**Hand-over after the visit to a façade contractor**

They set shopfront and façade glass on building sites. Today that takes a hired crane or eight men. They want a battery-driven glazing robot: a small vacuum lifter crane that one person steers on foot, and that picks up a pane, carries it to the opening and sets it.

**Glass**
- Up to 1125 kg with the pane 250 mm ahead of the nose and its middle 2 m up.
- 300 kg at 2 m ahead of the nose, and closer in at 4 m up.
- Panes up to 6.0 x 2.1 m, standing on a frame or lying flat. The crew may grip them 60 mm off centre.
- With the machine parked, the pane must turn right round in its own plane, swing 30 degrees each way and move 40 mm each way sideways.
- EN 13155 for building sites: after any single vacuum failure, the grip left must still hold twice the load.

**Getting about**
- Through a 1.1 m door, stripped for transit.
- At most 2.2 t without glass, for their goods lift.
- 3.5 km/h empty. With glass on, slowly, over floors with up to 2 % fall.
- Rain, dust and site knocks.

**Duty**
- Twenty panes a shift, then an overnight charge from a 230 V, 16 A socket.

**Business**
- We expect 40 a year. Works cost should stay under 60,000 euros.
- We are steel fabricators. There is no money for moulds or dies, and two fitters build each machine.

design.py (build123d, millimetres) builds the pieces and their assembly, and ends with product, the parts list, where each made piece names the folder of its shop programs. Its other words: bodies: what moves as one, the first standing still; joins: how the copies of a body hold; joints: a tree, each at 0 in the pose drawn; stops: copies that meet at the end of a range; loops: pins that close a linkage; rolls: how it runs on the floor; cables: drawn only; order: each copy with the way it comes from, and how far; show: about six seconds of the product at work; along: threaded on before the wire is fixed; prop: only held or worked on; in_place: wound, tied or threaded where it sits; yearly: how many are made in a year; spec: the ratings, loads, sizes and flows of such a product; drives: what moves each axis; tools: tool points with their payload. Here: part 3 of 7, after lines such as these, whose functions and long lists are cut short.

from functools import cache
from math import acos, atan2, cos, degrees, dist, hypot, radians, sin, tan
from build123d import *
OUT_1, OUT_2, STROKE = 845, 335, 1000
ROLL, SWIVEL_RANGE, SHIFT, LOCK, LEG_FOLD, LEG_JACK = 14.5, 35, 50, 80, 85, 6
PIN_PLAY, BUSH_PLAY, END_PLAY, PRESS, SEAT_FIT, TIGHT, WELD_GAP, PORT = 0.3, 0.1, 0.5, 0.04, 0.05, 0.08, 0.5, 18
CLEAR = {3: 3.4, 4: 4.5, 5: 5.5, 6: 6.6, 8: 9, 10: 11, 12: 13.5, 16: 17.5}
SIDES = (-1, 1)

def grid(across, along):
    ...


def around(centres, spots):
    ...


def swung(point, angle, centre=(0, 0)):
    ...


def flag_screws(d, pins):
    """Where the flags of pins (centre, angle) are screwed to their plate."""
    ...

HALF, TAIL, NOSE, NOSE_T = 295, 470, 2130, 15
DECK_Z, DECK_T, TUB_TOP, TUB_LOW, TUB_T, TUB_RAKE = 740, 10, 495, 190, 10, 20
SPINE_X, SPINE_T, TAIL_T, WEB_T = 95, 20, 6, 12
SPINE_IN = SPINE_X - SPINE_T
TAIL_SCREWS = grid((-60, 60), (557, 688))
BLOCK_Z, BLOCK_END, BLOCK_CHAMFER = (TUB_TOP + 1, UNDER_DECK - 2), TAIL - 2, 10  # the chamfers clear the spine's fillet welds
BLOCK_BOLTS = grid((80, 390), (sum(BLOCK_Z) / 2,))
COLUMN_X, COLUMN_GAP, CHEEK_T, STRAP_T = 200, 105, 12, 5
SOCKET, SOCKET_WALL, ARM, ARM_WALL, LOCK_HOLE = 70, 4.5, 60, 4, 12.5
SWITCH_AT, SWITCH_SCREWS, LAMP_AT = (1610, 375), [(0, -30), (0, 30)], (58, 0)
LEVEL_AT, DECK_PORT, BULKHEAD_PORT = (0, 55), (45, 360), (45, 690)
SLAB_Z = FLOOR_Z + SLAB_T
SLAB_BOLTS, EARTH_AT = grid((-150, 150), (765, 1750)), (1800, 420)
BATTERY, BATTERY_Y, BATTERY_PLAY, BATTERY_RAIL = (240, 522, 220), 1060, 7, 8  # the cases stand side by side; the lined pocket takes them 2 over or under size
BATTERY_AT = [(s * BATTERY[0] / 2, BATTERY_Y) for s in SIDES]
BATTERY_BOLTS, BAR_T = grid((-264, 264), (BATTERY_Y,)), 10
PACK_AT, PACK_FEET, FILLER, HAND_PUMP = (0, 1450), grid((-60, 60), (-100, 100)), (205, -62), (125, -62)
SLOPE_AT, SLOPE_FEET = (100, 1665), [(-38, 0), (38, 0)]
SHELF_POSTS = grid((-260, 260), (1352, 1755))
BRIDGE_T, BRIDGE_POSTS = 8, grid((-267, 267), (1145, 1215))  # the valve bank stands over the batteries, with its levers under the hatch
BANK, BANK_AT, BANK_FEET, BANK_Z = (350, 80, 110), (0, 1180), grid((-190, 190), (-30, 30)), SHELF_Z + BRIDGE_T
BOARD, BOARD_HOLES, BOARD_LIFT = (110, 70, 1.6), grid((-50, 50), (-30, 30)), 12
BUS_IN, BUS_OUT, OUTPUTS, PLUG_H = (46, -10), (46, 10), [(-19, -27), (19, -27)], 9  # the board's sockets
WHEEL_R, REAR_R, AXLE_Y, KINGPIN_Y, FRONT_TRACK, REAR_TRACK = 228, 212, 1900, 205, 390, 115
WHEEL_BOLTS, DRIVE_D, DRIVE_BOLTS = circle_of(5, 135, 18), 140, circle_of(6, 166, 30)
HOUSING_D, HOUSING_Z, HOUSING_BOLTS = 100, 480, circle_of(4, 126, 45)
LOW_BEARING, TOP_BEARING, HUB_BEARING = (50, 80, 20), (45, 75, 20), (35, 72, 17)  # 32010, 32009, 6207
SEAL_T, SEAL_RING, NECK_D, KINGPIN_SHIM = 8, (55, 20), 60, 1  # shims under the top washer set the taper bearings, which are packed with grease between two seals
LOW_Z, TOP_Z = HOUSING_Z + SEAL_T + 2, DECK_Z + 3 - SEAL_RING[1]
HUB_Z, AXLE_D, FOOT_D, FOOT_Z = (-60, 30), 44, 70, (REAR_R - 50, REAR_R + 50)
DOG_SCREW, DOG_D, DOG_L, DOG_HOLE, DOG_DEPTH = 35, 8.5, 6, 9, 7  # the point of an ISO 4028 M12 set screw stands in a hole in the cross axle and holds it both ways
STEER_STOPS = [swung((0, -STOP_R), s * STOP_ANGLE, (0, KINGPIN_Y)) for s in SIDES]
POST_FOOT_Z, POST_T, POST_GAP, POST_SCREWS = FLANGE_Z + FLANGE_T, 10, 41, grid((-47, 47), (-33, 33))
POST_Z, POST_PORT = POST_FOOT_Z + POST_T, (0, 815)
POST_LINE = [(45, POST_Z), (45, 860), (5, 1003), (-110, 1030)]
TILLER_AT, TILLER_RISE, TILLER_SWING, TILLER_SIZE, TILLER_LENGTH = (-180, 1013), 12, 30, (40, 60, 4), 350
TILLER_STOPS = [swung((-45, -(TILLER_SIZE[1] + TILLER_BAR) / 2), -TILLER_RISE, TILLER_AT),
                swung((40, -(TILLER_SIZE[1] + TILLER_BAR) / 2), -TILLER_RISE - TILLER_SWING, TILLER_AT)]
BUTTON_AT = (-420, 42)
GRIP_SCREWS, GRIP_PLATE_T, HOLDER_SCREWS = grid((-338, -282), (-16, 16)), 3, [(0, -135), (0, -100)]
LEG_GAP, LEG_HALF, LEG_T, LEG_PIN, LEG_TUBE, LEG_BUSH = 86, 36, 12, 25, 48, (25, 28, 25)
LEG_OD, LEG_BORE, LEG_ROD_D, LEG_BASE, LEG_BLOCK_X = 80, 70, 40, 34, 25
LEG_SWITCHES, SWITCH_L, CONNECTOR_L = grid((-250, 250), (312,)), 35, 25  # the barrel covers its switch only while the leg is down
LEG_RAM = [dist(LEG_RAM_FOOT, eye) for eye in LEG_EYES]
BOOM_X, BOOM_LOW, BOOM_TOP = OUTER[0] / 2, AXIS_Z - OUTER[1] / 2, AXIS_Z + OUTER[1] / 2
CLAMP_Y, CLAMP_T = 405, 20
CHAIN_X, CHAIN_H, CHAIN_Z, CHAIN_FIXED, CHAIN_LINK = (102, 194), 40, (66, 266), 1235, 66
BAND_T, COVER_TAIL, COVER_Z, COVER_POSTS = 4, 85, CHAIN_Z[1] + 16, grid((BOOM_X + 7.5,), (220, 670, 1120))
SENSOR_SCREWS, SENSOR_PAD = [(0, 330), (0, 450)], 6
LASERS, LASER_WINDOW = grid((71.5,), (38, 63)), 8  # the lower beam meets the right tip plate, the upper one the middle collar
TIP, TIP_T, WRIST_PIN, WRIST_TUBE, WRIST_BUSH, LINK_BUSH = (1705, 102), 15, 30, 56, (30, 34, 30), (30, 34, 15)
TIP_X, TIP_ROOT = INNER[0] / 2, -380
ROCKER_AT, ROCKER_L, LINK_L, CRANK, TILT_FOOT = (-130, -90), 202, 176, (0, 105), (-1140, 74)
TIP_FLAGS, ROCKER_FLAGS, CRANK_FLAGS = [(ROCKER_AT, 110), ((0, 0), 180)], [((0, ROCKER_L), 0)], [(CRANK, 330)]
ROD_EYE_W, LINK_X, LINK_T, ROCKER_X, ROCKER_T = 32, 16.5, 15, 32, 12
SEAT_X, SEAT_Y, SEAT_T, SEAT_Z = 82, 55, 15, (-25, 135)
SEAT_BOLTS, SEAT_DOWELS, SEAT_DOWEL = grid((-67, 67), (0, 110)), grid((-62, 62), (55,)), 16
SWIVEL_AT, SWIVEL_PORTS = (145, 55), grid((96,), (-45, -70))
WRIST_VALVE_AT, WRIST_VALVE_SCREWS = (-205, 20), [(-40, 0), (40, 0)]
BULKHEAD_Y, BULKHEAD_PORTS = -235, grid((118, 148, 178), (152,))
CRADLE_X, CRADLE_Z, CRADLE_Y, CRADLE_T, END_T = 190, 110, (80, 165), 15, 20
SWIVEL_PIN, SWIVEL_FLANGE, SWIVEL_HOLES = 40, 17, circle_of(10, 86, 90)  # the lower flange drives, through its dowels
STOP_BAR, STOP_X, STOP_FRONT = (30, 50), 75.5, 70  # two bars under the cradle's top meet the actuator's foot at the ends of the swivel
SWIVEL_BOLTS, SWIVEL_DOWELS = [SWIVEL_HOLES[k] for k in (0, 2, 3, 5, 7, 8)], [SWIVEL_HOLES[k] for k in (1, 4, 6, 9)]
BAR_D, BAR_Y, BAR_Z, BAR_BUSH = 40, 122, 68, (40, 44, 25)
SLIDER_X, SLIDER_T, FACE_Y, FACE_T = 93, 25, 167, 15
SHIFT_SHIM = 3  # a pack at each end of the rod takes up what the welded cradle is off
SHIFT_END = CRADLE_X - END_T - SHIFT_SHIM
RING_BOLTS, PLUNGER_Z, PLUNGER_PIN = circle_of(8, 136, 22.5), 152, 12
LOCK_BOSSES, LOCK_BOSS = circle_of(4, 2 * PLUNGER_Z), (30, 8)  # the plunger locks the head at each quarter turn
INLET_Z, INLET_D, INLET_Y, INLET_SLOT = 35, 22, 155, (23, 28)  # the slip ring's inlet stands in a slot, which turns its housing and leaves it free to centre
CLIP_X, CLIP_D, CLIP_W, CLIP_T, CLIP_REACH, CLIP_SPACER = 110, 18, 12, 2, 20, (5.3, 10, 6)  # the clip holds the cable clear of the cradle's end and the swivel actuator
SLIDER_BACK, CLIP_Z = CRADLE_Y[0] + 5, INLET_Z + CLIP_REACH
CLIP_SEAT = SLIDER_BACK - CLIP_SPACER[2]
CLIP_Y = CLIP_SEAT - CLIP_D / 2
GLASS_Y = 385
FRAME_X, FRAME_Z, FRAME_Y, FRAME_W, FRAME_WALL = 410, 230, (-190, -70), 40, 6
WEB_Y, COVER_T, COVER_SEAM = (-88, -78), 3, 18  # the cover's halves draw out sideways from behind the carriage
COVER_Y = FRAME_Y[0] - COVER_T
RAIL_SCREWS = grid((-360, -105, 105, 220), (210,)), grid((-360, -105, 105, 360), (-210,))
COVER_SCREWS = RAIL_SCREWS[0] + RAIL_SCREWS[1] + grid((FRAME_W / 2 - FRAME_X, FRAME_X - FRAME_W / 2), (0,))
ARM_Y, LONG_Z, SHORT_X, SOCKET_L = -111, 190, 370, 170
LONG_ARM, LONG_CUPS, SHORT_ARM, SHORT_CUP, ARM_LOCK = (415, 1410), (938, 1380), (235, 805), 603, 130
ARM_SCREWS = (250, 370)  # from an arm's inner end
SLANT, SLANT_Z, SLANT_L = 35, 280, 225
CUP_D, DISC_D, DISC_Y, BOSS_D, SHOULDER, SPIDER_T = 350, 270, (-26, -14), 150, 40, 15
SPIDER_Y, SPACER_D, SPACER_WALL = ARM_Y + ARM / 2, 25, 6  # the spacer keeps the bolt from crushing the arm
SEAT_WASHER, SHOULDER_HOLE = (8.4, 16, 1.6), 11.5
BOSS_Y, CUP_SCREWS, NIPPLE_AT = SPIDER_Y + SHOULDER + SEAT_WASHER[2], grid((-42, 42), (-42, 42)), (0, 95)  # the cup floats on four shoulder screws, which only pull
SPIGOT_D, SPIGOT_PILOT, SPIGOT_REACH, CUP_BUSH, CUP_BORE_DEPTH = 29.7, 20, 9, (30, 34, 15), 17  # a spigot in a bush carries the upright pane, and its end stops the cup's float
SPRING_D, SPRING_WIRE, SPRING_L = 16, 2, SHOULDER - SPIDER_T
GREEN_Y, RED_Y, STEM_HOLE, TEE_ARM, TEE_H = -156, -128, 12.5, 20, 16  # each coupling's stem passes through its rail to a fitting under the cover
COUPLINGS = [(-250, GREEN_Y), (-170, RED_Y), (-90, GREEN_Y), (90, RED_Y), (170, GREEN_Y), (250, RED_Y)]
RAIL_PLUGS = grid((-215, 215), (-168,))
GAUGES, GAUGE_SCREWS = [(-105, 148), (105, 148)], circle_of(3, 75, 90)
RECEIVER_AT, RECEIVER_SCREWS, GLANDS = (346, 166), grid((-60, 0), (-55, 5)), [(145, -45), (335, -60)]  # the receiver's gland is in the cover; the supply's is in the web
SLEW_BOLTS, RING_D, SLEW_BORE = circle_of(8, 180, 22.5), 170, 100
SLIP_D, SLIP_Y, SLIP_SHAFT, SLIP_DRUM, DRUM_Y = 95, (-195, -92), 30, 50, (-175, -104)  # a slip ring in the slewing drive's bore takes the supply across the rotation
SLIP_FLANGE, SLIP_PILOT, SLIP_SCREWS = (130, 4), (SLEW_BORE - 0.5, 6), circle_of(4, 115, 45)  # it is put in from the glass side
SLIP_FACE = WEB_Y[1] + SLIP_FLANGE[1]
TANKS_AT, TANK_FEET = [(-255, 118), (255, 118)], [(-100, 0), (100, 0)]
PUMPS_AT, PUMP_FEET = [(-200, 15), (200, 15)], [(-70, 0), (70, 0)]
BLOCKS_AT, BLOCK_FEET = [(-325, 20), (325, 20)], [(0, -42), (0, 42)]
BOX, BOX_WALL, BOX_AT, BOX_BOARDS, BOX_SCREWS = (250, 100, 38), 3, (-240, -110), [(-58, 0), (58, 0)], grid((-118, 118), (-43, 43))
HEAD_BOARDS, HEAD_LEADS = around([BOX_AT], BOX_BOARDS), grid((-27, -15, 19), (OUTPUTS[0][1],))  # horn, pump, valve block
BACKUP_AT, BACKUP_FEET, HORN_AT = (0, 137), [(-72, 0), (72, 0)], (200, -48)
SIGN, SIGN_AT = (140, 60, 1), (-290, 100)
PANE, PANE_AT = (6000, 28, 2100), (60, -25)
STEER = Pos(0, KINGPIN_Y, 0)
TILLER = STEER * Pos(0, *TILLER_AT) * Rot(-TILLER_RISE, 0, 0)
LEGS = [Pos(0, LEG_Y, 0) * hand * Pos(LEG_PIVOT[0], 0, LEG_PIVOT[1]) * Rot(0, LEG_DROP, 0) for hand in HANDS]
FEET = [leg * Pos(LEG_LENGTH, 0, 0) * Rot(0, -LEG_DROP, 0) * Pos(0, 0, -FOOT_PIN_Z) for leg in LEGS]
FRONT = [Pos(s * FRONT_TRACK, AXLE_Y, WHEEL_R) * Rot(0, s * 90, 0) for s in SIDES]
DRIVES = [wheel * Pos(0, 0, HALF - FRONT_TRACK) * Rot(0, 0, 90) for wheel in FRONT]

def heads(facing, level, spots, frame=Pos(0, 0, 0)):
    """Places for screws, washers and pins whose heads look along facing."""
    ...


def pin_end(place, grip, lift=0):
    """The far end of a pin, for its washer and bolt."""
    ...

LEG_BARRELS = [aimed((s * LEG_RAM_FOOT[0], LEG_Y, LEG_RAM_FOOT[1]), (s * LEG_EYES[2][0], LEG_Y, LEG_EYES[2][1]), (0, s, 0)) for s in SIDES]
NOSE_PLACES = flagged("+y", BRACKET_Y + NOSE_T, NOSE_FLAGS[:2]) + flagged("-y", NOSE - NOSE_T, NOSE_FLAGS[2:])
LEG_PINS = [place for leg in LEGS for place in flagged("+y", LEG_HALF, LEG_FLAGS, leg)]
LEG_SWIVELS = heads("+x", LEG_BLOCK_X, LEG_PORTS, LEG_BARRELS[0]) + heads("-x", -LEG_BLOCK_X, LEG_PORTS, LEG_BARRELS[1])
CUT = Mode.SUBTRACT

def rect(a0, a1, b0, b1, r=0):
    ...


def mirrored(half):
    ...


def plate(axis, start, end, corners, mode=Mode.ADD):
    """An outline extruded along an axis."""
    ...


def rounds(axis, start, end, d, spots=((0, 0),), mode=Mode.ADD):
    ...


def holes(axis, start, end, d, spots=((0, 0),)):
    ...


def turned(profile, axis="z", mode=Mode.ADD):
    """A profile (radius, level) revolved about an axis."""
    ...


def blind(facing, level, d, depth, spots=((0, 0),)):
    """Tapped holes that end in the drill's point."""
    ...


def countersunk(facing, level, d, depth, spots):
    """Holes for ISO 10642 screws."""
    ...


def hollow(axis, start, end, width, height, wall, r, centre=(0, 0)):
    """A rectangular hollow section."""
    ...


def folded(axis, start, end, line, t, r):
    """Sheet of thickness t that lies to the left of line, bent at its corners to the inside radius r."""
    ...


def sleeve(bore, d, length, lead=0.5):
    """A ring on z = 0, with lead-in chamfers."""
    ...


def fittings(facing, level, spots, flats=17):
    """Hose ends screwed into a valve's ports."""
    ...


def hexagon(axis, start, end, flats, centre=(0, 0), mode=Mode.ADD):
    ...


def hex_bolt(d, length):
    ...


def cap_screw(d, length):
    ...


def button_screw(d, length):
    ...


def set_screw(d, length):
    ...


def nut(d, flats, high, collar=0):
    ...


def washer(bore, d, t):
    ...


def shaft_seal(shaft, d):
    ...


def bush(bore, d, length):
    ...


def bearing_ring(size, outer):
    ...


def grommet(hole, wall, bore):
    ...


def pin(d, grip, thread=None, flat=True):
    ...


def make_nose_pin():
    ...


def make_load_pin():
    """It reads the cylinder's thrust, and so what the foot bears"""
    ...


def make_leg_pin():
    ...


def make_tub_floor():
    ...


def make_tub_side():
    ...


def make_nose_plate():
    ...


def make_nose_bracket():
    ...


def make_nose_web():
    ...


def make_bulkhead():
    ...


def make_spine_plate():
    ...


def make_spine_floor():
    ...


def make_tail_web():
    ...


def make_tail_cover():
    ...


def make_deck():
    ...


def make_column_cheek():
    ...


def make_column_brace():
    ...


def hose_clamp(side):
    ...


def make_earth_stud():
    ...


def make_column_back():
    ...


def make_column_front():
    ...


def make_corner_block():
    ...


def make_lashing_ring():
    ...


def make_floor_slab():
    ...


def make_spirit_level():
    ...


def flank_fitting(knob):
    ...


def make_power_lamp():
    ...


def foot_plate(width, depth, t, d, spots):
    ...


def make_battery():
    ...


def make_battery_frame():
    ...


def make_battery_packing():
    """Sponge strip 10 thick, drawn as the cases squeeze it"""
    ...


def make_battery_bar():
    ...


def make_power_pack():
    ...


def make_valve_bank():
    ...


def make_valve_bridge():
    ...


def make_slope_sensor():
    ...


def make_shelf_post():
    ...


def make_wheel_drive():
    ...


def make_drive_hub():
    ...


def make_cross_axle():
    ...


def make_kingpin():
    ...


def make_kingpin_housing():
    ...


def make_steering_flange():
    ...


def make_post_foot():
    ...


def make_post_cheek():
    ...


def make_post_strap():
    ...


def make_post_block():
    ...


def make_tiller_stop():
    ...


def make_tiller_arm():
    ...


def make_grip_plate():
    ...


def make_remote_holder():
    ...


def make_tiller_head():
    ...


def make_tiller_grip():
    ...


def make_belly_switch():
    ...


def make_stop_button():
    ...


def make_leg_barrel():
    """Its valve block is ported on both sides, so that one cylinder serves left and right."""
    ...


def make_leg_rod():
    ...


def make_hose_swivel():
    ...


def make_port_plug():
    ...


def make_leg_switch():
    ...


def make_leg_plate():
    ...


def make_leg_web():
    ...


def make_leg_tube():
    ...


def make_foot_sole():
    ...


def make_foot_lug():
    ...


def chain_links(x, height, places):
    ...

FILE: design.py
def chain_end(x, y, z):
    plate("z", z, z + 6, rect(*x, y - 30, y))
    holes("z", z, z + 6, CLEAR[6], [(sum(x) / 2, y - 15)])


@cache
def chain_bend(x, height, z, fixed, bend, split, link):
    """The lower run and the bend of a one-piece energy chain, whose bend rolls at half the stroke."""
    r, middle = (z[1] - z[0]) / 2, sum(z) / 2
    band = [(fixed, z[0]), (bend - r, z[0], r), (bend - r, z[1], r), (split, z[1]), (split, z[1] - height),
            (bend - r + height, z[1] - height, r - height), (bend - r + height, z[0] + height, r - height), (fixed, z[0] + height)]
    turns = [Pos(0, bend, middle) * Rot(a, 0, 0) for a in range(75, 180, 30)] + [Pos(0, y, middle) * Rot(180, 0, 0) for y in range(int(bend + link / 2), fixed - 40, link)]
    with BuildPart() as part:
        for edge, inward in zip(x, (BAND_T, -BAND_T)):
            plate("x", edge, edge + inward, band)
        chain_links(x, height, [turn * Pos(0, 0, r) for turn in turns])
        chain_end(x, fixed, z[0])
    return part.part

@cache
def chain_run(x, height, top, start, end, link, bracket):
    x = x[0] + BAND_T + END_PLAY, x[1] - BAND_T - END_PLAY
    with BuildPart() as part:
        for edge, inward in zip(x, (BAND_T, -BAND_T)):
            plate("x", edge, edge + inward, rect(start, end, top - height, top, 5))
        chain_links(x, height, [Pos(0, y, top) for y in range(int(end) - 50, int(start) + 10, -link)])
        chain_end(x, end, bracket)
    return part.part


CHAIN_END, LOOP_END = TIP[0] - 320, CLAMP_Y + CLAMP_T / 2 + 15
CHAIN_BEND, LOOP_BEND = 205 + (OUT_1 + OUT_2) / 2, 375 + OUT_1 / 2
CHAIN_TAIL, LOOP_TAIL = COVER_TAIL, 105


@cache
def make_sensor_pad():
    with BuildPart() as part:
        plate("z", BOOM_LOW - SENSOR_PAD, BOOM_LOW, rect(-30, 30, SENSOR_SCREWS[0][1] - 15, SENSOR_SCREWS[1][1] + 15, 6))
        holes("z", BOOM_LOW - SENSOR_PAD, BOOM_LOW, 5, SENSOR_SCREWS)
    return part.part


@cache
def make_boom_sensor():
    top = BOOM_LOW - SENSOR_PAD
    with BuildPart() as part:
        plate("z", top - 5, top, rect(-40, 40, SENSOR_SCREWS[0][1] - 12, SENSOR_SCREWS[1][1] + 12, 6))
        plate("x", -40, 78, rect(348, 432, 18, top - 5, 10))
        holes("z", top - 5, top, CLEAR[5], SENSOR_SCREWS)
        holes("y", 430, 432, LASER_WINDOW, LASERS)
    return part.part


# ---- Wrist
@cache
def make_tip_plate():
    y, z = ROCKER_AT
    with BuildPart() as part:
        plate("x", 0, TIP_T, [(TIP_ROOT, 126, 8), (TIP_ROOT, -18, 8), (-270, -18, 40), (y - 22, z - 36, 30), (y + 34, z - 36, 30), (y + 40, -38, 15), (38, -38, 34), (38, 26, 34), (-230, 126, 30)])
        holes("x", 0, TIP_T, WRIST_PIN + PIN_PLAY, [(0, 0), ROCKER_AT])
        holes("x", 0, TIP_T, 8, around([WRIST_VALVE_AT], WRIST_VALVE_SCREWS))
        holes("x", 0, TIP_T, 6, flag_screws(WRIST_PIN, TIP_FLAGS))
    return part.part


@cache
def make_chain_bracket():
    top = CHAIN_Z[1] - CHAIN_H - TIP[1]
    with BuildPart() as part:
        folded("x", TIP_X + TIP_T, CHAIN_X[1] + 5, [(TIP_ROOT + 5, top - 6), (BULKHEAD_Y, top - 6), (BULKHEAD_Y, top + 50)], 6, 10)
        holes("z", top - 6, top, 6, [(sum(CHAIN_X) / 2, CHAIN_END - 15 - TIP[0])])
        holes("y", BULKHEAD_Y - 6, BULKHEAD_Y, 16, BULKHEAD_PORTS)
    return part.part


@cache
def make_bulkhead_coupling():
    with BuildPart() as part:
        hexagon("z", 0, 14, 24)
        turned([(0, -30), (8, -30), (8, 14), (12, 14), (12, 40), (13.5, 42), (13.5, 66), (10, 68), (10, 92), (0, 92)])
    return part.part


@cache
def make_wrist_valves():
    with BuildPart() as part:
        plate("z", 0, 45, rect(-52, 52, -32, 32, 3))
        rounds("z", 45, 85, 26, [(-20 + 20 * k, 16 - 32 * (k % 2)) for k in range(3)])
        fittings("+x", 52, [(y, 30) for y in (-14, 14)], 19)
        fittings("-y", -32, grid((-30, 0, 30), (12, 33)), 14)
        holes("z", 0, 45, CLEAR[8], WRIST_VALVE_SCREWS)
    return part.part


@cache
def make_wrist_tube():
    with BuildPart() as part:
        sleeve(WRIST_BUSH[1], WRIST_TUBE, 2 * TIP_X - 1)
    return part.part


@cache
def make_rocker():
    with BuildPart() as part:
        plate("x", 0, ROCKER_T, [(-27, ROCKER_L + 28, 26), *mirrored([(-25, 85, 100), (-40, 25, 60), (-40, -39, 36)]), (25, ROCKER_L - 45, 30), (47, ROCKER_L - 12, 10), (47, ROCKER_L + 12, 10), (18, ROCKER_L + 28, 20)])
        holes("x", 0, ROCKER_T, WRIST_TUBE + PIN_PLAY)
        holes("x", 0, ROCKER_T, WRIST_PIN + PIN_PLAY, [(0, ROCKER_L)])
        holes("x", 0, ROCKER_T, 6, flag_screws(WRIST_PIN, ROCKER_FLAGS))
    return part.part


@cache
def make_link():
    with BuildPart() as part:
        plate("x", 0, LINK_T, mirrored([(30, -30, 29), (30, 16, 30), (18, 42, 30), (18, LINK_L - 42, 30), (30, LINK_L - 16, 30), (30, LINK_L + 30, 29)]))
        holes("x", 0, LINK_T, LINK_BUSH[1], [(0, 0), (0, LINK_L)])
    return part.part


@cache
def make_knuckle_cheek():
    with BuildPart() as part:
        plate("x", 0, ROCKER_T, [(SEAT_Y, SEAT_Z[0]), (SEAT_Y, SEAT_Z[1]), (-29, CRANK[1] + 29, 26), (-39, -39, 36), (15, -39, 30)])
        holes("x", 0, ROCKER_T, WRIST_TUBE + PIN_PLAY)
        holes("x", 0, ROCKER_T, WRIST_PIN + PIN_PLAY, [CRANK])
        holes("x", 0, ROCKER_T, 6, flag_screws(WRIST_PIN, CRANK_FLAGS))
    return part.part


@cache
def make_knuckle_seat():
    with BuildPart() as part:
        plate("y", SEAT_Y, SEAT_Y + SEAT_T, rect(-SEAT_X, SEAT_X, *SEAT_Z, 5))
        holes("y", SEAT_Y, SEAT_Y + SEAT_T, CLEAR[12], SEAT_BOLTS)
        holes("y", SEAT_Y, SEAT_Y + SEAT_T, SEAT_DOWEL, SEAT_DOWELS)
    return part.part


ACTUATOR_FOOT = SEAT_Y + SEAT_T - SWIVEL_AT[0]
ACTUATOR_BOLTS, ACTUATOR_DOWELS = [around([(0, -SWIVEL_AT[1])], spots) for spots in (SEAT_BOLTS, SEAT_DOWELS)]


@cache
def make_swivel_actuator():
    with BuildPart() as part:
        rounds("z", SWIVEL_FLANGE + 0.1 - CRADLE_Z, CRADLE_Z - SWIVEL_FLANGE - 0.1, 148)
        plate("y", ACTUATOR_FOOT, ACTUATOR_FOOT + 32, rect(-SEAT_X, SEAT_X, -80, 80, 5))
        plate("x", 62, 108, rect(-30, 20, -85, -30, 4))
        fittings("-y", -30, SWIVEL_PORTS, 14)
        holes("z", -CRADLE_Z, CRADLE_Z, 60.1)
        holes("y", ACTUATOR_FOOT, ACTUATOR_FOOT + 24, 12, ACTUATOR_BOLTS)
        holes("y", ACTUATOR_FOOT, ACTUATOR_FOOT + 28, SEAT_DOWEL, ACTUATOR_DOWELS)
    return part.part


@cache
def make_swivel_shaft():
    top, inner = CRADLE_Z - END_PLAY, CRADLE_Z - SWIVEL_FLANGE
    with BuildPart() as part:
        turned([(0, -CRADLE_Z), (55, -CRADLE_Z), (55, -inner), (30, -inner), (30, inner), (55, inner), (55, top), (0, top)])
        holes("z", -CRADLE_Z, top, SWIVEL_PIN + BUSH_PLAY / 2)
        holes("z", -CRADLE_Z, -inner, 12, SWIVEL_HOLES)
    return part.part


@cache
def make_swivel_pin():
    return pin(SWIVEL_PIN, 2 * (CRADLE_Z + CRADLE_T), flat=False)


def cradle_plate(driven):
    with BuildPart() as part:
        plate("z", 0, CRADLE_T, mirrored([(38, -60, 40), (CRADLE_X, CRADLE_Y[0] - 8, 5), (CRADLE_X, CRADLE_Y[1])]))
        holes("z", 0, CRADLE_T, SWIVEL_PIN + PIN_PLAY)
        if driven:
            holes("z", 0, CRADLE_T, CLEAR[12], SWIVEL_BOLTS)
            holes("z", 0, CRADLE_T, 12, SWIVEL_DOWELS)
    return part.part


@cache
def make_cradle_bottom():
    return cradle_plate(True)


@cache
def make_cradle_top():
    return cradle_plate(False)


@cache
def make_cradle_end():
    with BuildPart() as part:
        plate("x", 0, END_T, rect(*CRADLE_Y, -CRADLE_Z, CRADLE_Z))
        holes("x", 0, END_T, BAR_D + 0.2, [(BAR_Y, s * BAR_Z) for s in SIDES])
        countersunk("+x", END_T, 12, END_T, [(BAR_Y, 0)])
    return part.part


@cache
def make_swivel_stop():
    """Its mitred end lies flat on the front of the actuator's foot when the swivel is at its end"""
    (t, high), turn, foot = STOP_BAR, radians(SWIVEL_RANGE), ACTUATOR_FOOT + 32
    with BuildPart() as part:
        plate("z", -high / 2, high / 2, [*[(x, (x * sin(turn) + foot) / cos(turn)) for x in (STOP_X, STOP_X + t)], (STOP_X + t, STOP_FRONT), (STOP_X, STOP_FRONT)])
    return part.part


@cache
def make_guide_bar():
    r = (BAR_D - BUSH_PLAY / 2) / 2
    with BuildPart() as part:
        turned([(0, -CRADLE_X), (r - 1, -CRADLE_X), (r, 1 - CRADLE_X), (r, CRADLE_X - 1), (r - 1, CRADLE_X), (0, CRADLE_X)])
        blind("+z", CRADLE_X, 16, 34)
        blind("-z", -CRADLE_X, 16, 34)
    return part.part


@cache
def make_carriage_face():
    wide, long = INLET_SLOT[0] / 2, INLET_SLOT[1] / 2
    with BuildPart() as part:
        plate("y", FACE_Y, FACE_Y + FACE_T, mirrored([(SLIDER_X + SLIDER_T + 8, 4 - CRADLE_Z, 5), (SLIDER_X + SLIDER_T + 8, CRADLE_Z, 10), (20, PLUNGER_Z + 24, 15)]))
        holes("y", FACE_Y, FACE_Y + FACE_T, CLEAR[12], RING_BOLTS)
        holes("y", FACE_Y, FACE_Y + FACE_T, 20, [(0, PLUNGER_Z)])
        plate("y", FACE_Y, FACE_Y + FACE_T, rect(-wide, wide, INLET_Z - long, INLET_Z + long, wide), CUT)
    return part.part


@cache
def make_carriage_side():
    back, high = SLIDER_BACK, CRADLE_Z - 6
    with BuildPart() as part:
        plate("x", 0, SLIDER_T, [(FACE_Y, -high), (FACE_Y, high), (back, high, 25), (back, 18.3, 3), (BAR_Y + 18.3, 18.3, 18.3), (BAR_Y + 18.3, -18.3, 18.3), (back, -18.3, 3), (back, -high, 25)])
        holes("x", 0, SLIDER_T, BAR_BUSH[1], [(BAR_Y, s * BAR_Z) for s in SIDES])
        blind("-y", back, 5, 10, [(CLIP_X - SLIDER_X, CLIP_Z)])
    return part.part


@cache
def make_cable_clip():
    half = CLIP_W / 2
    with BuildPart() as part:
        rounds("x", -half, half, CLIP_D, [(CLIP_Y, INLET_Z)])
        plate("y", CLIP_SEAT - CLIP_T, CLIP_SEAT, [(-half, INLET_Z), (half, INLET_Z), (half, CLIP_Z + half, half), (-half, CLIP_Z + half, half)])
        holes("x", -half, half, 12, [(CLIP_Y, INLET_Z)])
        holes("y", CLIP_SEAT - CLIP_T, CLIP_SEAT, CLIP_SPACER[0], [(0, CLIP_Z)])
    return part.part


@cache
def make_shift_barrel():
    end, room = SLIDER_X - 0.1, SHIFT + 15
    half = [(22.5, room), (12.55, room), (12.55, end + 20), (18, end + 20), (18, end), (27.5, end)]
    with BuildPart() as part:
        turned(half + [(r, -x) for r, x in reversed(half)], "x")
    return part.part


@cache
def make_shift_rod():
    half = [(22.45, 15), (12.5, 15), (12.5, SHIFT_END - 1), (11.5, SHIFT_END), (6, SHIFT_END), (6, SHIFT_END - 24), (0, SHIFT_END - 24)]
    with BuildPart() as part:
        turned(half + [(r, -x) for r, x in reversed(half)], "x")
    return part.part


@cache
def make_shift_shim():
    with BuildPart() as part:
        rounds("z", 0, SHIFT_SHIM, 28)
        plate("z", 0, SHIFT_SHIM, rect(-6.5, 6.5, -6.5, 25, 6), CUT)
    return part.part


@cache
def make_plunger():
    with BuildPart() as part:
        hexagon("z", 0, 12, 27)
        turned([(0, -FACE_T - 1), (10, -FACE_T - 1), (10, 24), (12, 24), (12, 36), (17, 40), (17, 52, 5), (0, 52)])
    return part.part


# ---- Head
def frame_tube(half):
    """A side of the frame along x, mitred at both ends; z = 0 is its outer face."""
    hollow("x", -half, half, FRAME_Y[1] - FRAME_Y[0], FRAME_W, FRAME_WALL, 9, (sum(FRAME_Y) / 2, -FRAME_W / 2))
    plate("y", *FRAME_Y, mirrored([(half, 0), (half - FRAME_W, -FRAME_W)]), Mode.INTERSECT)


def frame_rail(screws, plugs=()):
    with BuildPart() as part:
        frame_tube(FRAME_X)
        holes("z", -FRAME_W, 0, STEM_HOLE, COUPLINGS)
        holes("y", FRAME_Y[0], FRAME_Y[0] + FRAME_WALL + 1, 6, screws)
        for at in plugs:
            holes("z", -FRAME_WALL, 0, 10, [at])
    return part.part


@cache
def make_top_rail():
    return frame_rail([(x, z - FRAME_Z) for x, z in RAIL_SCREWS[0]], RAIL_PLUGS)


@cache
def make_bottom_rail():
    return frame_rail([(-x, -z - FRAME_Z) for x, z in RAIL_SCREWS[1]])


@cache
def make_rail_plug():
    with BuildPart() as part:
        hexagon("z", 0, 8, 14)
        rounds("z", -7, 16, 10)
        hexagon("z", 16, 26, 12)
    return part.part


@cache
def make_frame_side():
    with BuildPart() as part:
        frame_tube(FRAME_Z)
        holes("y", FRAME_Y[0], FRAME_Y[0] + FRAME_WALL + 1, 6, [(0, -FRAME_W / 2)])
    return part.part


@cache
def make_head_web():
    x, z = FRAME_X - FRAME_W, FRAME_Z - FRAME_W
    with BuildPart() as part:
        plate("y", *WEB_Y, rect(-x, x, -z, z, 5))
        holes("y", *WEB_Y, CLEAR[10], SLEW_BOLTS)
        holes("y", *WEB_Y, SLEW_BORE)
        holes("y", *WEB_Y, 5, SLIP_SCREWS)
        holes("y", *WEB_Y, 20, GLANDS[:1])
        holes("y", *WEB_Y, 6, around(TANKS_AT, TANK_FEET) + around(PUMPS_AT, PUMP_FEET) + around(BLOCKS_AT, BLOCK_FEET) + around([BACKUP_AT], BACKUP_FEET) + [HORN_AT])
        holes("y", *WEB_Y, 3, around(HEAD_BOARDS, BOARD_HOLES))
    return part.part


@cache
def make_arm_socket():
    with BuildPart() as part:
        hollow("x", 0, SOCKET_L, SOCKET, SOCKET, SOCKET_WALL, 6)
        holes("y", -SOCKET, SOCKET, LOCK_HOLE, [(ARM_LOCK, 0)])
    return part.part


@cache
def make_slant_socket():
    rise = SOCKET / 2 * tan(radians(SLANT))
    with BuildPart() as part:
        hollow("x", -rise, SLANT_L, SOCKET, SOCKET, SOCKET_WALL, 6)
        plate("y", -SOCKET, SOCKET, [(-rise, -SOCKET / 2), (rise, SOCKET / 2), (-rise, SOCKET / 2)], CUT)
        holes("y", -SOCKET, SOCKET, LOCK_HOLE, [(SLANT_L - 40, 0)])
    return part.part


@cache
def make_frame_eye():
    with BuildPart() as part:
        plate("y", -4, 4, [(0, 0), (62, 0), (55, 40, 15), (25, 62, 10), (0, 62)])
        holes("y", -4, 4, 16, [(28, 28)])
    return part.part


def arm(span, start, cups):
    with BuildPart() as part:
        hollow("x", *span, ARM, ARM, ARM_WALL, 6)
        holes("y", -ARM, ARM, LOCK_HOLE, [(x, 0) for x in (start + ARM_LOCK, *cups)])
        holes("y", -ARM, 0, SPACER_D + WELD_GAP, [(x, 0) for x in cups])
        holes("z", 0, ARM, 6, grid([span[0] + x for x in ARM_SCREWS], (0,)))
    return part.part


@cache
def make_long_arm():
    return arm(LONG_ARM, FRAME_X, LONG_CUPS)


@cache
def make_short_arm():
    return arm(SHORT_ARM, FRAME_Z, [SHORT_CUP])


@cache
def make_arm_spacer():
    with BuildPart() as part:
        rounds("y", ARM_Y - ARM / 2, ARM_Y + ARM / 2 - ARM_WALL, SPACER_D)
        holes("y", ARM_Y - ARM, ARM_Y + ARM, SPACER_D - 2 * SPACER_WALL)
    return part.part


@cache
def make_cup_spider():
    reach = CUP_SCREWS[-1][0] + 14
    quarter = [(30, 0, 20), (reach + 2, reach - 22, 12), (reach, reach, 12), (reach - 22, reach + 2, 12)]
    with BuildPart() as part:
        plate("y", SPIDER_Y, SPIDER_Y + SPIDER_T, [(*swung(c, 90 * k), c[2]) for k in range(4) for c in quarter])
        holes("y", SPIDER_Y, SPIDER_Y + SPIDER_T, SPIGOT_PILOT)
        holes("y", SPIDER_Y, SPIDER_Y + SPIDER_T, SHOULDER_HOLE, CUP_SCREWS)
    return part.part


@cache
def make_cup_spigot():
    """Pressed into the spider; the arm's bolt draws its shoulder tight. z = 0 is that shoulder."""
    pilot, r, back, tip = (SPIGOT_PILOT + PRESS) / 2, SPIGOT_D / 2, 1 - SPIDER_T, BOSS_Y + SPIGOT_REACH - SPIDER_Y - SPIDER_T
    with BuildPart() as part:
        turned([(0, back), (pilot - 1, back), (pilot, back + 1), (pilot, 0), (r, 0), (r, tip - 1), (r - 1, tip), (0, tip)])
        blind("-z", back, 12, 32)
    return part.part


@cache
def make_cup_spring():
    with BuildPart() as part:
        rounds("z", 0, SPRING_L, SPRING_D)
        holes("z", 0, SPRING_L, SPRING_D - 2 * SPRING_WIRE)
    return part.part


@cache
def make_cup_disc():
    (back, face), r, seat, floor = DISC_Y, DISC_D / 2, CUP_BUSH[1] / 2, BOSS_Y + CUP_BORE_DEPTH
    with BuildPart() as part:
        turned([(0, face), (r - 1, face), (r, face - 1), (r, back + 1), (r - 1, back), (BOSS_D / 2 + 8, back), (BOSS_D / 2, BOSS_Y),
                (seat + 0.5, BOSS_Y), (seat, BOSS_Y + 0.5), (seat, floor), (0, floor)], "y")
        blind("-y", BOSS_Y, 8, 15, CUP_SCREWS)
        holes("y", *DISC_Y, 10, [NIPPLE_AT])
    return part.part


@cache
def make_cup_seal():
    """The lip seals at its very edge; the glass bears on the inner ring, whose notches let the vacuum out to the lip."""
    (back, face), r, lip = DISC_Y, DISC_D / 2, CUP_D / 2
    with BuildPart() as part:
        turned([(r - 22, back), (r - 22, back - 3), (r + 6, back - 6, 12), (lip, -3), (lip, 0), (lip - 3, 0), (r + 10, face - 2), (r + 8, 0), (r - 8, 0), (r - 8, face), (r, face), (r, back)], "y")
        with Locations(*[Rot(0, 45 * k, 0) * Pos(r, 0, 0) for k in range(8)]):
            Box(24, 8, 6, mode=CUT)
    return part.part


@cache
def make_cup_nipple():
    with BuildPart() as part:
        hexagon("z", 0, 10, 14)
        rounds("z", -8, 24, 10)
        holes("z", -8, 24, 5)
    return part.part


@cache
def make_quick_coupling():
    with BuildPart() as part:
        hexagon("z", 0, 9, 19)
        turned([(3, -FRAME_W - 8), (6, -FRAME_W - 8), (6, 9), (11, 9), (11, 15), (12, 16), (12, 32), (7, 34), (7, 46), (3, 46)])
        holes("z", 0, 9, 6)
    return part.part


@cache
def line_fitting(back):
    """A push-in tee or elbow, which is the coupling's nut as well."""
    with BuildPart() as part:
        hexagon("z", -10, 0, 17)
        rounds("z", -TEE_H - 7, -10, 15)
        rounds("x", -back, TEE_ARM, 13, [(0, -TEE_H)])
        holes("z", -9, 0, 12)
        holes("z", -TEE_H - 3.5, 0, 7)
        holes("x", -back, TEE_ARM, 6, [(0, -TEE_H)])
    return part.part


def head_cover(s):
    x, z, corner, seam = s * (FRAME_X - 8), FRAME_Z - 8, 14, COVER_SEAM + s * 0.25
    face = COVER_Y, FRAME_Y[0]
    with BuildPart() as part:
        plate("y", *face, [(seam, -z), (x - s * corner, -z), (x, corner - z), (x, z - corner), (x - s * corner, z), (seam, z)])
        holes("y", *face, RING_D + 6)
        holes("y", *face, 64, GAUGES)
        holes("y", *face, 20.5, GLANDS[1:])
        holes("y", *face, CLEAR[6], COVER_SCREWS)
        holes("y", *face, CLEAR[4], around([RECEIVER_AT], RECEIVER_SCREWS))
        holes("y", *face, 3, around(GAUGES, GAUGE_SCREWS))
    return part.part


@cache
def make_left_cover():
    return head_cover(-1)


@cache
def make_right_cover():
    return head_cover(1)


@cache
def make_lock_boss():
    with BuildPart() as part:
        rounds("z", 0, LOCK_BOSS[1], LOCK_BOSS[0])
        holes("z", 0, LOCK_BOSS[1], PLUNGER_PIN + PIN_PLAY)
    return part.part


@cache
def make_gauge():
    with BuildPart() as part:
        turned([(0, 24), (31.5, 24), (31.5, 0), (35, 0), (35, -1.5), (31.5, -1.5), (31.5, -5, 1.5), (28, -5), (28, -3), (0, -3)], "y")
        with Locations(*[Rot(0, 27 * k - 135, 0) * Pos(0, -3, 23) for k in range(11)]):
            Box(0.8, 0.6, 5, mode=CUT)
        plate("y", -4, -3, [swung(c, -135) for c in ((-2, -7), (2, -7), (0.4, 20), (-0.4, 20))])  # needle
    return part.part


@cache
def make_gauge_ring():
    with BuildPart() as part:
        rounds("y", -3, 0, 85)
        holes("y", -3, 0, 63)
        holes("y", -1.5, 0, 70)
        holes("y", -3, 0, 3.6, GAUGE_SCREWS)
    return part.part


@cache
def make_dry_sign():
    """It forbids gripping until glass and cups are wiped dry"""
    (width, height, t), (x, z) = SIGN, SIGN_AT
    with BuildPart() as part:
        plate("y", COVER_Y - t, COVER_Y, rect(x - width / 2, x + width / 2, z - height / 2, z + height / 2, 5))
    return part.part


@cache
def make_receiver():
    with BuildPart() as part:
        plate("y", -72, 0, mirrored([(64, -82), (82, -64), (82, 64), (64, 82)]))
        fillet(part.faces().sort_by(Axis.Y)[0].edges(), 4)
        plate("y", -62, 0, rect(-82, 82, -82, 82, 5))
        rounds("y", -64, -62, 6, grid((-76.5, 76.5), (-76.5, 76.5)))
        plate("y", -73, -72, rect(52, 60, -32, 8, 2))  # status lamps
        for z in (-48, 48):
            plate("y", -16, 0, rect(-104, 104, z - 11, z + 11, 10))
        plate("y", -8, 0, rect(-102, 102, -48, 48))
        rounds("y", -19, -16, 9, grid((-93, 93), (-48, 48)))
        holes("y", -11, 0, 4, RECEIVER_SCREWS)
    return part.part


@cache
def make_receiver_plug():
    with BuildPart() as part:
        plate("z", -100, -82, rect(-36, 36, -66, -20, 4))
        plate("z", -150, -100, rect(-33, 33, -62, -24, 5))
        rounds("x", 33, 56, 24, [(-43, -132)])
        plate("z", -112, -104, rect(-39, 39, -67, -40, 4))  # latch
    return part.part


@cache
def make_aerial():
    with BuildPart() as part:
        turned([(0, 0), (13, 0), (11, 22), (5, 34), (3, 170), (0, 170)])
    return part.part


@cache
def make_cable_gland():
    with BuildPart() as part:
        hexagon("z", 0, 8, 24)
        turned([(6, -9), (10, -9), (10, 8), (11, 8), (11, 20, 4), (6, 20)])
        holes("z", 0, 8, 12)
    return part.part


@cache
def make_slew_drive():
    with BuildPart() as part:
        rounds("y", -168, WEB_Y[0], 206)
        rounds("x", -110, 110, 66, [(-130, -118)])
        rounds("x", 110, 285, 76, [(-130, -118)])
        holes("y", -168, -110, 120.1)
        holes("y", -110, WEB_Y[0], SLEW_BORE)
        holes("y", WEB_Y[0] - 20, WEB_Y[0], 10, SLEW_BOLTS)
    return part.part


RING_FACE = FACE_Y + FACE_T - GLASS_Y


@cache
def make_slew_ring():
    with BuildPart() as part:
        rounds("y", RING_FACE, -168.1, RING_D)
        rounds("y", -168.1, -110.1, 120)
        holes("y", RING_FACE, -110.1, SLEW_BORE)
        holes("y", RING_FACE, RING_FACE + 24, 12, RING_BOLTS)
    return part.part


@cache
def make_slip_ring_housing():
    back, front = SLIP_Y
    with BuildPart() as part:
        rounds("y", back, front, SLIP_D)
        rounds("y", INLET_Y - GLASS_Y, back, INLET_D, [(0, INLET_Z)])
        chamfer(part.faces().sort_by(Axis.Y)[0].edges(), 2)
        holes("y", *DRUM_Y, SLIP_DRUM + BUSH_PLAY)
        holes("y", DRUM_Y[1], front, SLIP_SHAFT + BUSH_PLAY)
    return part.part


@cache
def make_slip_ring_rotor():
    seat, nose, pilot, rim = WEB_Y[1], WEB_Y[1] - SLIP_PILOT[1], SLIP_PILOT[0] / 2, SLIP_FLANGE[0] / 2
    with BuildPart() as part:
        turned([(0, SLIP_FACE), (rim, SLIP_FACE), (rim, seat), (pilot, seat), (pilot, nose + 1), (pilot - 1, nose), (0, nose)], "y")
        rounds("y", DRUM_Y[1] - 0.1, nose, SLIP_SHAFT)
        rounds("y", DRUM_Y[0] + 0.1, DRUM_Y[1] - 0.1, SLIP_DRUM)  # rings and bearings
        holes("y", seat, SLIP_FACE, CLEAR[5], SLIP_SCREWS)
    return part.part


@cache
def make_vacuum_tank():
    with BuildPart() as part:
        foot_plate(220, 40, 4, 6, TANK_FEET)
        rounds("x", -90, 90, 84, [(0, 44)])
    return part.part


@cache
def make_vacuum_pump():
    with BuildPart() as part:
        foot_plate(160, 60, 4, 6, PUMP_FEET)
        rounds("x", -60, 15, 60, [(0, 33)])
        plate("z", 4, 70, rect(15, 60, -32, 32, 6))
    return part.part


@cache
def make_vacuum_block():
    with BuildPart() as part:
        foot_plate(44, 100, 4, 6, BLOCK_FEET)
        plate("z", 4, 40, rect(-22, 22, -34, 34, 2))
        rounds("z", 40, 72, 28, [(0, -17), (0, 17)])
    return part.part


@cache
def make_board_box():
    x, y, high = BOX[0] / 2, BOX[1] / 2, BOX[2]
    with BuildPart() as part:
        plate("z", 0, high, rect(-x, x, -y, y, 6))
        plate("z", BOX_WALL, high, rect(BOX_WALL - x, x - BOX_WALL, BOX_WALL - y, y - BOX_WALL, 3), CUT)
        rounds("z", BOX_WALL, high, 10, BOX_SCREWS)
        holes("z", high - 12, high, 4, BOX_SCREWS)
        holes("z", 0, BOX_WALL, 3.2, around(BOX_BOARDS, BOARD_HOLES))
    return part.part


@cache
def make_box_lid():
    low, high = BOX[2], BOX[2] + BOX_WALL
    with BuildPart() as part:
        plate("z", low, high, rect(-BOX[0] / 2, BOX[0] / 2, -BOX[1] / 2, BOX[1] / 2, 6))
        for d, spots in ((7, around(BOX_BOARDS, [BUS_IN]) + around(BOX_BOARDS[1:], [BUS_OUT])), (5, around(BOX_BOARDS, HEAD_LEADS))):
            rounds("z", high, high + 10, d + 6, spots)
            holes("z", low, high + 10, d, spots)
        holes("z", low, high, CLEAR[4], BOX_SCREWS)
    return part.part


@cache
def make_backup_supply():
    with BuildPart() as part:
        foot_plate(160, 54, 4, 6, BACKUP_FEET)
        plate("z", 4, 60, rect(-64, 64, -27, 27, 4))
    return part.part


@cache
def make_horn():
    with BuildPart() as part:
        turned([(0, -8), (3, -8), (3, 0), (26, 0), (26, 30, 6), (0, 30)])
    return part.part


@cache
def make_pane():
    with BuildPart() as part:
        plate("y", 0, PANE[1], rect(-PANE[0] / 2, PANE[0] / 2, -PANE[2] / 2, PANE[2] / 2))
    return part.part


if __name__ == "__main__":
    assembly = Compound(children=[
        # Chassis weldment
        Location() * make_tub_floor(),  # Tub floor-1
        *[at * make_tub_side() for at in [Pos(x, 0, 0) for x in (-HALF, HALF - TUB_T)]],  # Tub side
        *[at * make_column_cheek() for at in [Pos(x, 0, 0) for x in (-COLUMN_GAP - CHEEK_T, -COLUMN_X, COLUMN_GAP, COLUMN_X - CHEEK_T)]],  # Column cheek
        *[at * make_column_back() for at in [Pos(x, 0, 0) for x in (CHEEK_T - COLUMN_X, COLUMN_GAP + CHEEK_T)]],  # Column back
        *[at * make_column_front() for at in [Pos(x, 0, 0) for x in (CHEEK_T - COLUMN_X, COLUMN_GAP + CHEEK_T)]],  # Column front
        Location() * make_column_brace(),  # Column brace-1
        Location() * make_bulkhead(),  # Bulkhead-1
        *[at * make_spine_plate() for at in [Pos(x, 0, 0) for x in (-SPINE_X, SPINE_IN)]],  # Spine plate
        Location() * make_spine_floor(),  # Spine floor-1
        Location() * make_tail_web(),  # Tail web-1
        Location() * make_deck(),  # Deck-1
        Location() * make_nose_plate(),  # Nose plate-1
        *[at * make_nose_web() for at in [Pos(0, 0, 172), Pos(-NOSE_T / 2, 0, 272 + NOSE_T) * Rot(0, 90, 0)]],  # Nose web
        Location() * make_nose_bracket(),  # Nose bracket-1
        Location() * hose_clamp(-1),  # Left hose clamp-1
        Location() * hose_clamp(1),  # Right hose clamp-1
        *[at * make_earth_stud() for at in heads("+x", TUB_T - HALF, [EARTH_AT])],  # Earth stud
        *[at * washer(6.4, 12, 1) for at in heads("+x", TUB_T - HALF + 3, [EARTH_AT])],  # Earth lug

        *[at * nut(6, 10, 5.2, 1.8) for at in heads("+x", TUB_T - HALF + 4, [EARTH_AT])],  # Lock nut M6
        *[at * grommet(30, 10, 9) for at in heads("+z", DECK_Z, [DECK_PORT])],  # Grommet 30x10
        *[at * grommet(30, 10, 9) for at in heads("+y", TAIL + TUB_T, [BULKHEAD_PORT])],  # Grommet 30x10
        # Ballast and tail
        Location() * make_floor_slab(),  # Floor slab-1
        Location() * make_battery_frame(),  # Battery frame-1
        Location() * make_battery_packing(),  # Battery packing-1
        *[at * make_shelf_post() for at in [Pos(*place, 0) for place in SHELF_POSTS + BRIDGE_POSTS]],  # Shelf post
        *[at * hex_bolt(10, 50) for at in heads("+z", SLAB_Z, SLAB_BOLTS)],  # Bolt M10x50
        *[at * make_corner_block() for at in [Pos(-SPINE_X, 0, sum(BLOCK_Z)) * Rot(0, 180, 0), Pos(SPINE_X, 0, 0)]],  # Corner block
        *[at * make_lashing_ring() for at in [heads(side, s * HALF, BLOCK_BOLTS[:1])[0] * Rot(0, 0, 90 * s) for side, s in zip(("-x", "+x"), SIDES)]],  # Lashing ring
        *[at * washer(17, 30, 3) for at in heads("-x", -HALF, BLOCK_BOLTS[1:]) + heads("+x", HALF, BLOCK_BOLTS[1:])],  # Washer M16
        *[at * hex_bolt(16, 220) for at in heads("-x", -HALF - 3, BLOCK_BOLTS)],  # Bolt M16x220
        *[at * hex_bolt(16, 220) for at in heads("+x", HALF + 3, BLOCK_BOLTS)],  # Bolt M16x220
        Location() * make_tail_cover(),  # Tail cover-1
        *[at * button_screw(8, 16) for at in heads("-y", 0, TAIL_SCREWS)],  # Button screw M8x16
        Pos(*LEVEL_AT, DECK_Z) * make_spirit_level(),  # Spirit level-1
        # Stabilisers
        *[at * make_leg_tube() for at in [leg * Pos(0, (LEG_GAP - 1) / 2, 0) * Rot(90, 0, 0) for leg in LEGS]],  # Leg tube
        *[at * make_leg_plate() for at in [leg * Pos(0, y, 0) for leg in LEGS for y in (-LEG_HALF, LEG_HALF - LEG_T)]],  # Leg plate
        *[at * make_leg_web() for at in LEGS],  # Leg web
        *[at * bush(*LEG_BUSH) for at in [leg * Rot(turn, 0, 0) * Pos(0, 0, (LEG_GAP - 1) / 2 - LEG_BUSH[2]) for leg in LEGS for turn in (90, -90)]],  # Bush 25x25
        *[at * make_foot_sole() for at in FEET],  # Foot sole
        *[at * make_foot_lug() for at in [foot * Pos(0, y, 0) for foot in FEET for y in (-18, 18)]],  # Foot lug
        *[at * make_leg_barrel() for at in LEG_BARRELS],  # Leg barrel
        *[at * make_leg_rod() for at in [place * Pos(0, 0, LEG_RAM[2]) for place in LEG_BARRELS]],  # Leg rod
        *[at * make_hose_swivel() for at in LEG_SWIVELS],  # Hose swivel
        *[at * make_port_plug() for at in [place * Pos(0, 0, -2 * LEG_BLOCK_X) * Rot(180, 0, 0) for place in LEG_SWIVELS]],  # Port plug
        *[at * make_leg_switch() for at in heads("-y", NOSE - NOSE_T, LEG_SWITCHES)],  # Leg switch
        *[at * make_nose_pin() for at in NOSE_PLACES[:2]],  # Nose pin
        *[at * make_load_pin() for at in NOSE_PLACES[2:]],  # Load pin
        *[at * washer(11, 34, 3) for at in [pin_end(place, LEG_GAP + 2 * NOSE_T) for place in NOSE_PLACES]],  # Wide washer M10
        *[at * hex_bolt(10, 20) for at in [pin_end(place, LEG_GAP + 2 * NOSE_T, 3) for place in NOSE_PLACES]],  # Bolt M10x20
        *[at * make_leg_pin() for at in LEG_PINS],  # Leg pin
        *[at * washer(11, 34, 3) for at in [pin_end(place, 2 * LEG_HALF) for place in LEG_PINS]],  # Wide washer M10
        *[at * hex_bolt(10, 20) for at in [pin_end(place, 2 * LEG_HALF, 3) for place in LEG_PINS]],  # Bolt M10x20
        # Steering
        STEER * make_kingpin_housing(),  # Kingpin housing-1
        *[at * hex_bolt(10, 25) for at in heads("-z", HOUSING_Z, HOUSING_BOLTS, STEER)],  # Bolt M10x25
        STEER * Pos(0, 0, LOW_Z) * bearing_ring(LOW_BEARING, False),  # Lower bearing inner-1
        STEER * Pos(0, 0, LOW_Z) * bearing_ring(LOW_BEARING, True),  # Lower bearing outer-1
        STEER * Pos(0, 0, TOP_Z) * Rot(180, 0, 0) * bearing_ring(TOP_BEARING, False),  # Upper bearing inner-1
        STEER * Pos(0, 0, TOP_Z) * Rot(180, 0, 0) * bearing_ring(TOP_BEARING, True),  # Upper bearing outer-1
        STEER * make_kingpin(),  # Kingpin-1
        STEER * Pos(0, 0, REAR_R) * Rot(0, 90, 0) * make_cross_axle(),  # Cross axle-1
        *[at * set_screw(12, DOG_SCREW) for at in heads("-z", REAR_R - AXLE_D / 2 + DOG_L - DOG_SCREW, [(0, 0)], STEER)],  # Set screw M12x35
        STEER * Pos(0, 0, TOP_Z) * washer(TOP_BEARING[0] + 0.1, *SEAL_RING),  # Support ring-1
        STEER * Pos(0, 0, HOUSING_Z) * shaft_seal(NECK_D, LOW_BEARING[1]),  # Lower seal-1
        STEER * Pos(0, 0, DECK_Z) * Rot(180, 0, 0) * shaft_seal(SEAL_RING[0], TOP_BEARING[1]),  # Upper seal-1
        STEER * Pos(0, 0, POST_FOOT_Z - KINGPIN_SHIM) * washer(17, 24, KINGPIN_SHIM),  # Kingpin shim-1
        *[at * cap_screw(10, 10) for at in heads("+z", DECK_Z, STEER_STOPS)],  # Cap screw M10x10
        STEER * make_steering_flange(),  # Steering flange-1
        STEER * Pos(0, 0, POST_FOOT_Z) * washer(17.5, 56, 5),  # Wide washer M16-1
        *[at * hex_bolt(16, 35) for at in heads("+z", POST_FOOT_Z + 5, [(0, 0)], STEER)],  # Bolt M16x35
        STEER * make_post_foot(),  # Post foot-1
        *[at * make_post_cheek() for at in [STEER * Pos(x, 0, 0) for x in (-POST_GAP / 2 - POST_T, POST_GAP / 2)]],  # Post cheek
        STEER * make_post_strap(),  # Post strap-1
        *[at * make_tiller_stop() for at in [STEER * Pos(0, *bar) for bar in TILLER_STOPS]],  # Tiller stop
        STEER * make_post_block(),  # Post block-1
        *[at * grommet(16, 4, 9) for at in heads("+y", POST_LINE[0][0], [POST_PORT], STEER)],  # Grommet 16x4
        *[at * cap_screw(8, 20) for at in heads("+z", POST_Z, POST_SCREWS, STEER)],  # Cap screw M8x20
        TILLER * make_tiller_arm(),  # Tiller arm-1
        TILLER * make_tiller_head(),  # Tiller head-1
        *[at * make_tiller_grip() for at in [TILLER, TILLER * Rot(0, 180, 0)]],  # Tiller grip
        TILLER * make_belly_switch(),  # Belly switch-1
        TILLER * Pos(0, *BUTTON_AT) * make_stop_button(),  # Stop button-1
        *[at * make_grip_plate() for at in [TILLER * Pos(x, 0, 0) for x in (-TILLER_SIZE[0] / 2 - GRIP_PLATE_T, TILLER_SIZE[0] / 2)]],  # Grip plate
        *[at * button_screw(6, 16) for at in heads("-x", -TILLER_SIZE[0] / 2 - GRIP_PLATE_T, GRIP_SCREWS, TILLER)],  # Button screw M6x16
        *[at * button_screw(6, 16) for at in heads("+x", TILLER_SIZE[0] / 2 + GRIP_PLATE_T, GRIP_SCREWS, TILLER)],  # Button screw M6x16
        TILLER * make_remote_holder(),  # Remote holder-1
        *[at * button_screw(4, 8) for at in heads("+z", TILLER_SIZE[1] / 2 + 3, HOLDER_SCREWS, TILLER)],  # Button screw M4x8
        *[at * hex_bolt(12, 80) for at in heads("-x", -POST_GAP / 2 - POST_T, [TILLER_AT], STEER)],  # Bolt M12x80
        *[at * nut(12, 18, 10.8, 3.2) for at in heads("+x", POST_GAP / 2 + POST_T, [TILLER_AT], STEER)],  # Lock nut M12
        # Drives and what the hood covers
        *[at * make_wheel_drive() for at in DRIVES],  # Wheel drive
        *[at * make_drive_hub() for at in FRONT],  # Drive hub
        *[at * cap_screw(10, 25) for at in heads("+x", TUB_T - HALF, around([(AXLE_Y, WHEEL_R)], DRIVE_BOLTS))],  # Cap screw M10x25
        *[at * cap_screw(10, 25) for at in heads("-x", HALF - TUB_T, around([(AXLE_Y, WHEEL_R)], DRIVE_BOLTS))],  # Cap screw M10x25
        *[at * make_battery() for at in [Pos(*place, SLAB_Z) for place in BATTERY_AT]],  # Battery
        Pos(0, 0, SLAB_Z + BATTERY[2]) * make_battery_bar(),  # Battery bar-1
        *[at * hex_bolt(10, 250) for at in heads("+z", SLAB_Z + BATTERY[2] + BAR_T, BATTERY_BOLTS)],  # Bolt M10x250
        Pos(*PACK_AT, SLAB_Z) * make_power_pack(),  # Power pack-1
        *[at * cap_screw(10, 25) for at in heads("+z", SLAB_Z + 6, around([PACK_AT], PACK_FEET))],  # Cap screw M10x25
        Pos(*SLOPE_AT, SLAB_Z) * make_slope_sensor(),  # Slope sensor-1
        *[at * cap_screw(6, 16) for at in heads("+z", SLAB_Z + 4, around([SLOPE_AT], SLOPE_FEET))],  # Cap screw M6x16
        Location() * make_valve_bridge(),  # Valve bridge-1
        *[at * hex_bolt(8, 20) for at in heads("+z", BANK_Z, BRIDGE_POSTS)],  # Bolt M8x20
        Pos(*BANK_AT, BANK_Z) * make_valve_bank(),  # Valve bank-1
        *[at * cap_screw(8, 16) for at in heads("+z", BANK_Z + 8, around([BANK_AT], BANK_FEET))],  # Cap screw M8x16
        *[at * flank_fitting(False) for at in heads("-x", -HALF, [SWITCH_AT])],  # Charging inlet
        *[at * flank_fitting(True) for at in heads("+x", HALF, [SWITCH_AT])],  # Isolator
        heads("+x", HALF + 6, [SWITCH_AT])[0] * Pos(*LAMP_AT, 0) * make_power_lamp(),  # Power lamp-1
        *[at * button_screw(6, 16) for at in heads("-x", -HALF - 6, around([SWITCH_AT], SWITCH_SCREWS))],  # Button screw M6x16
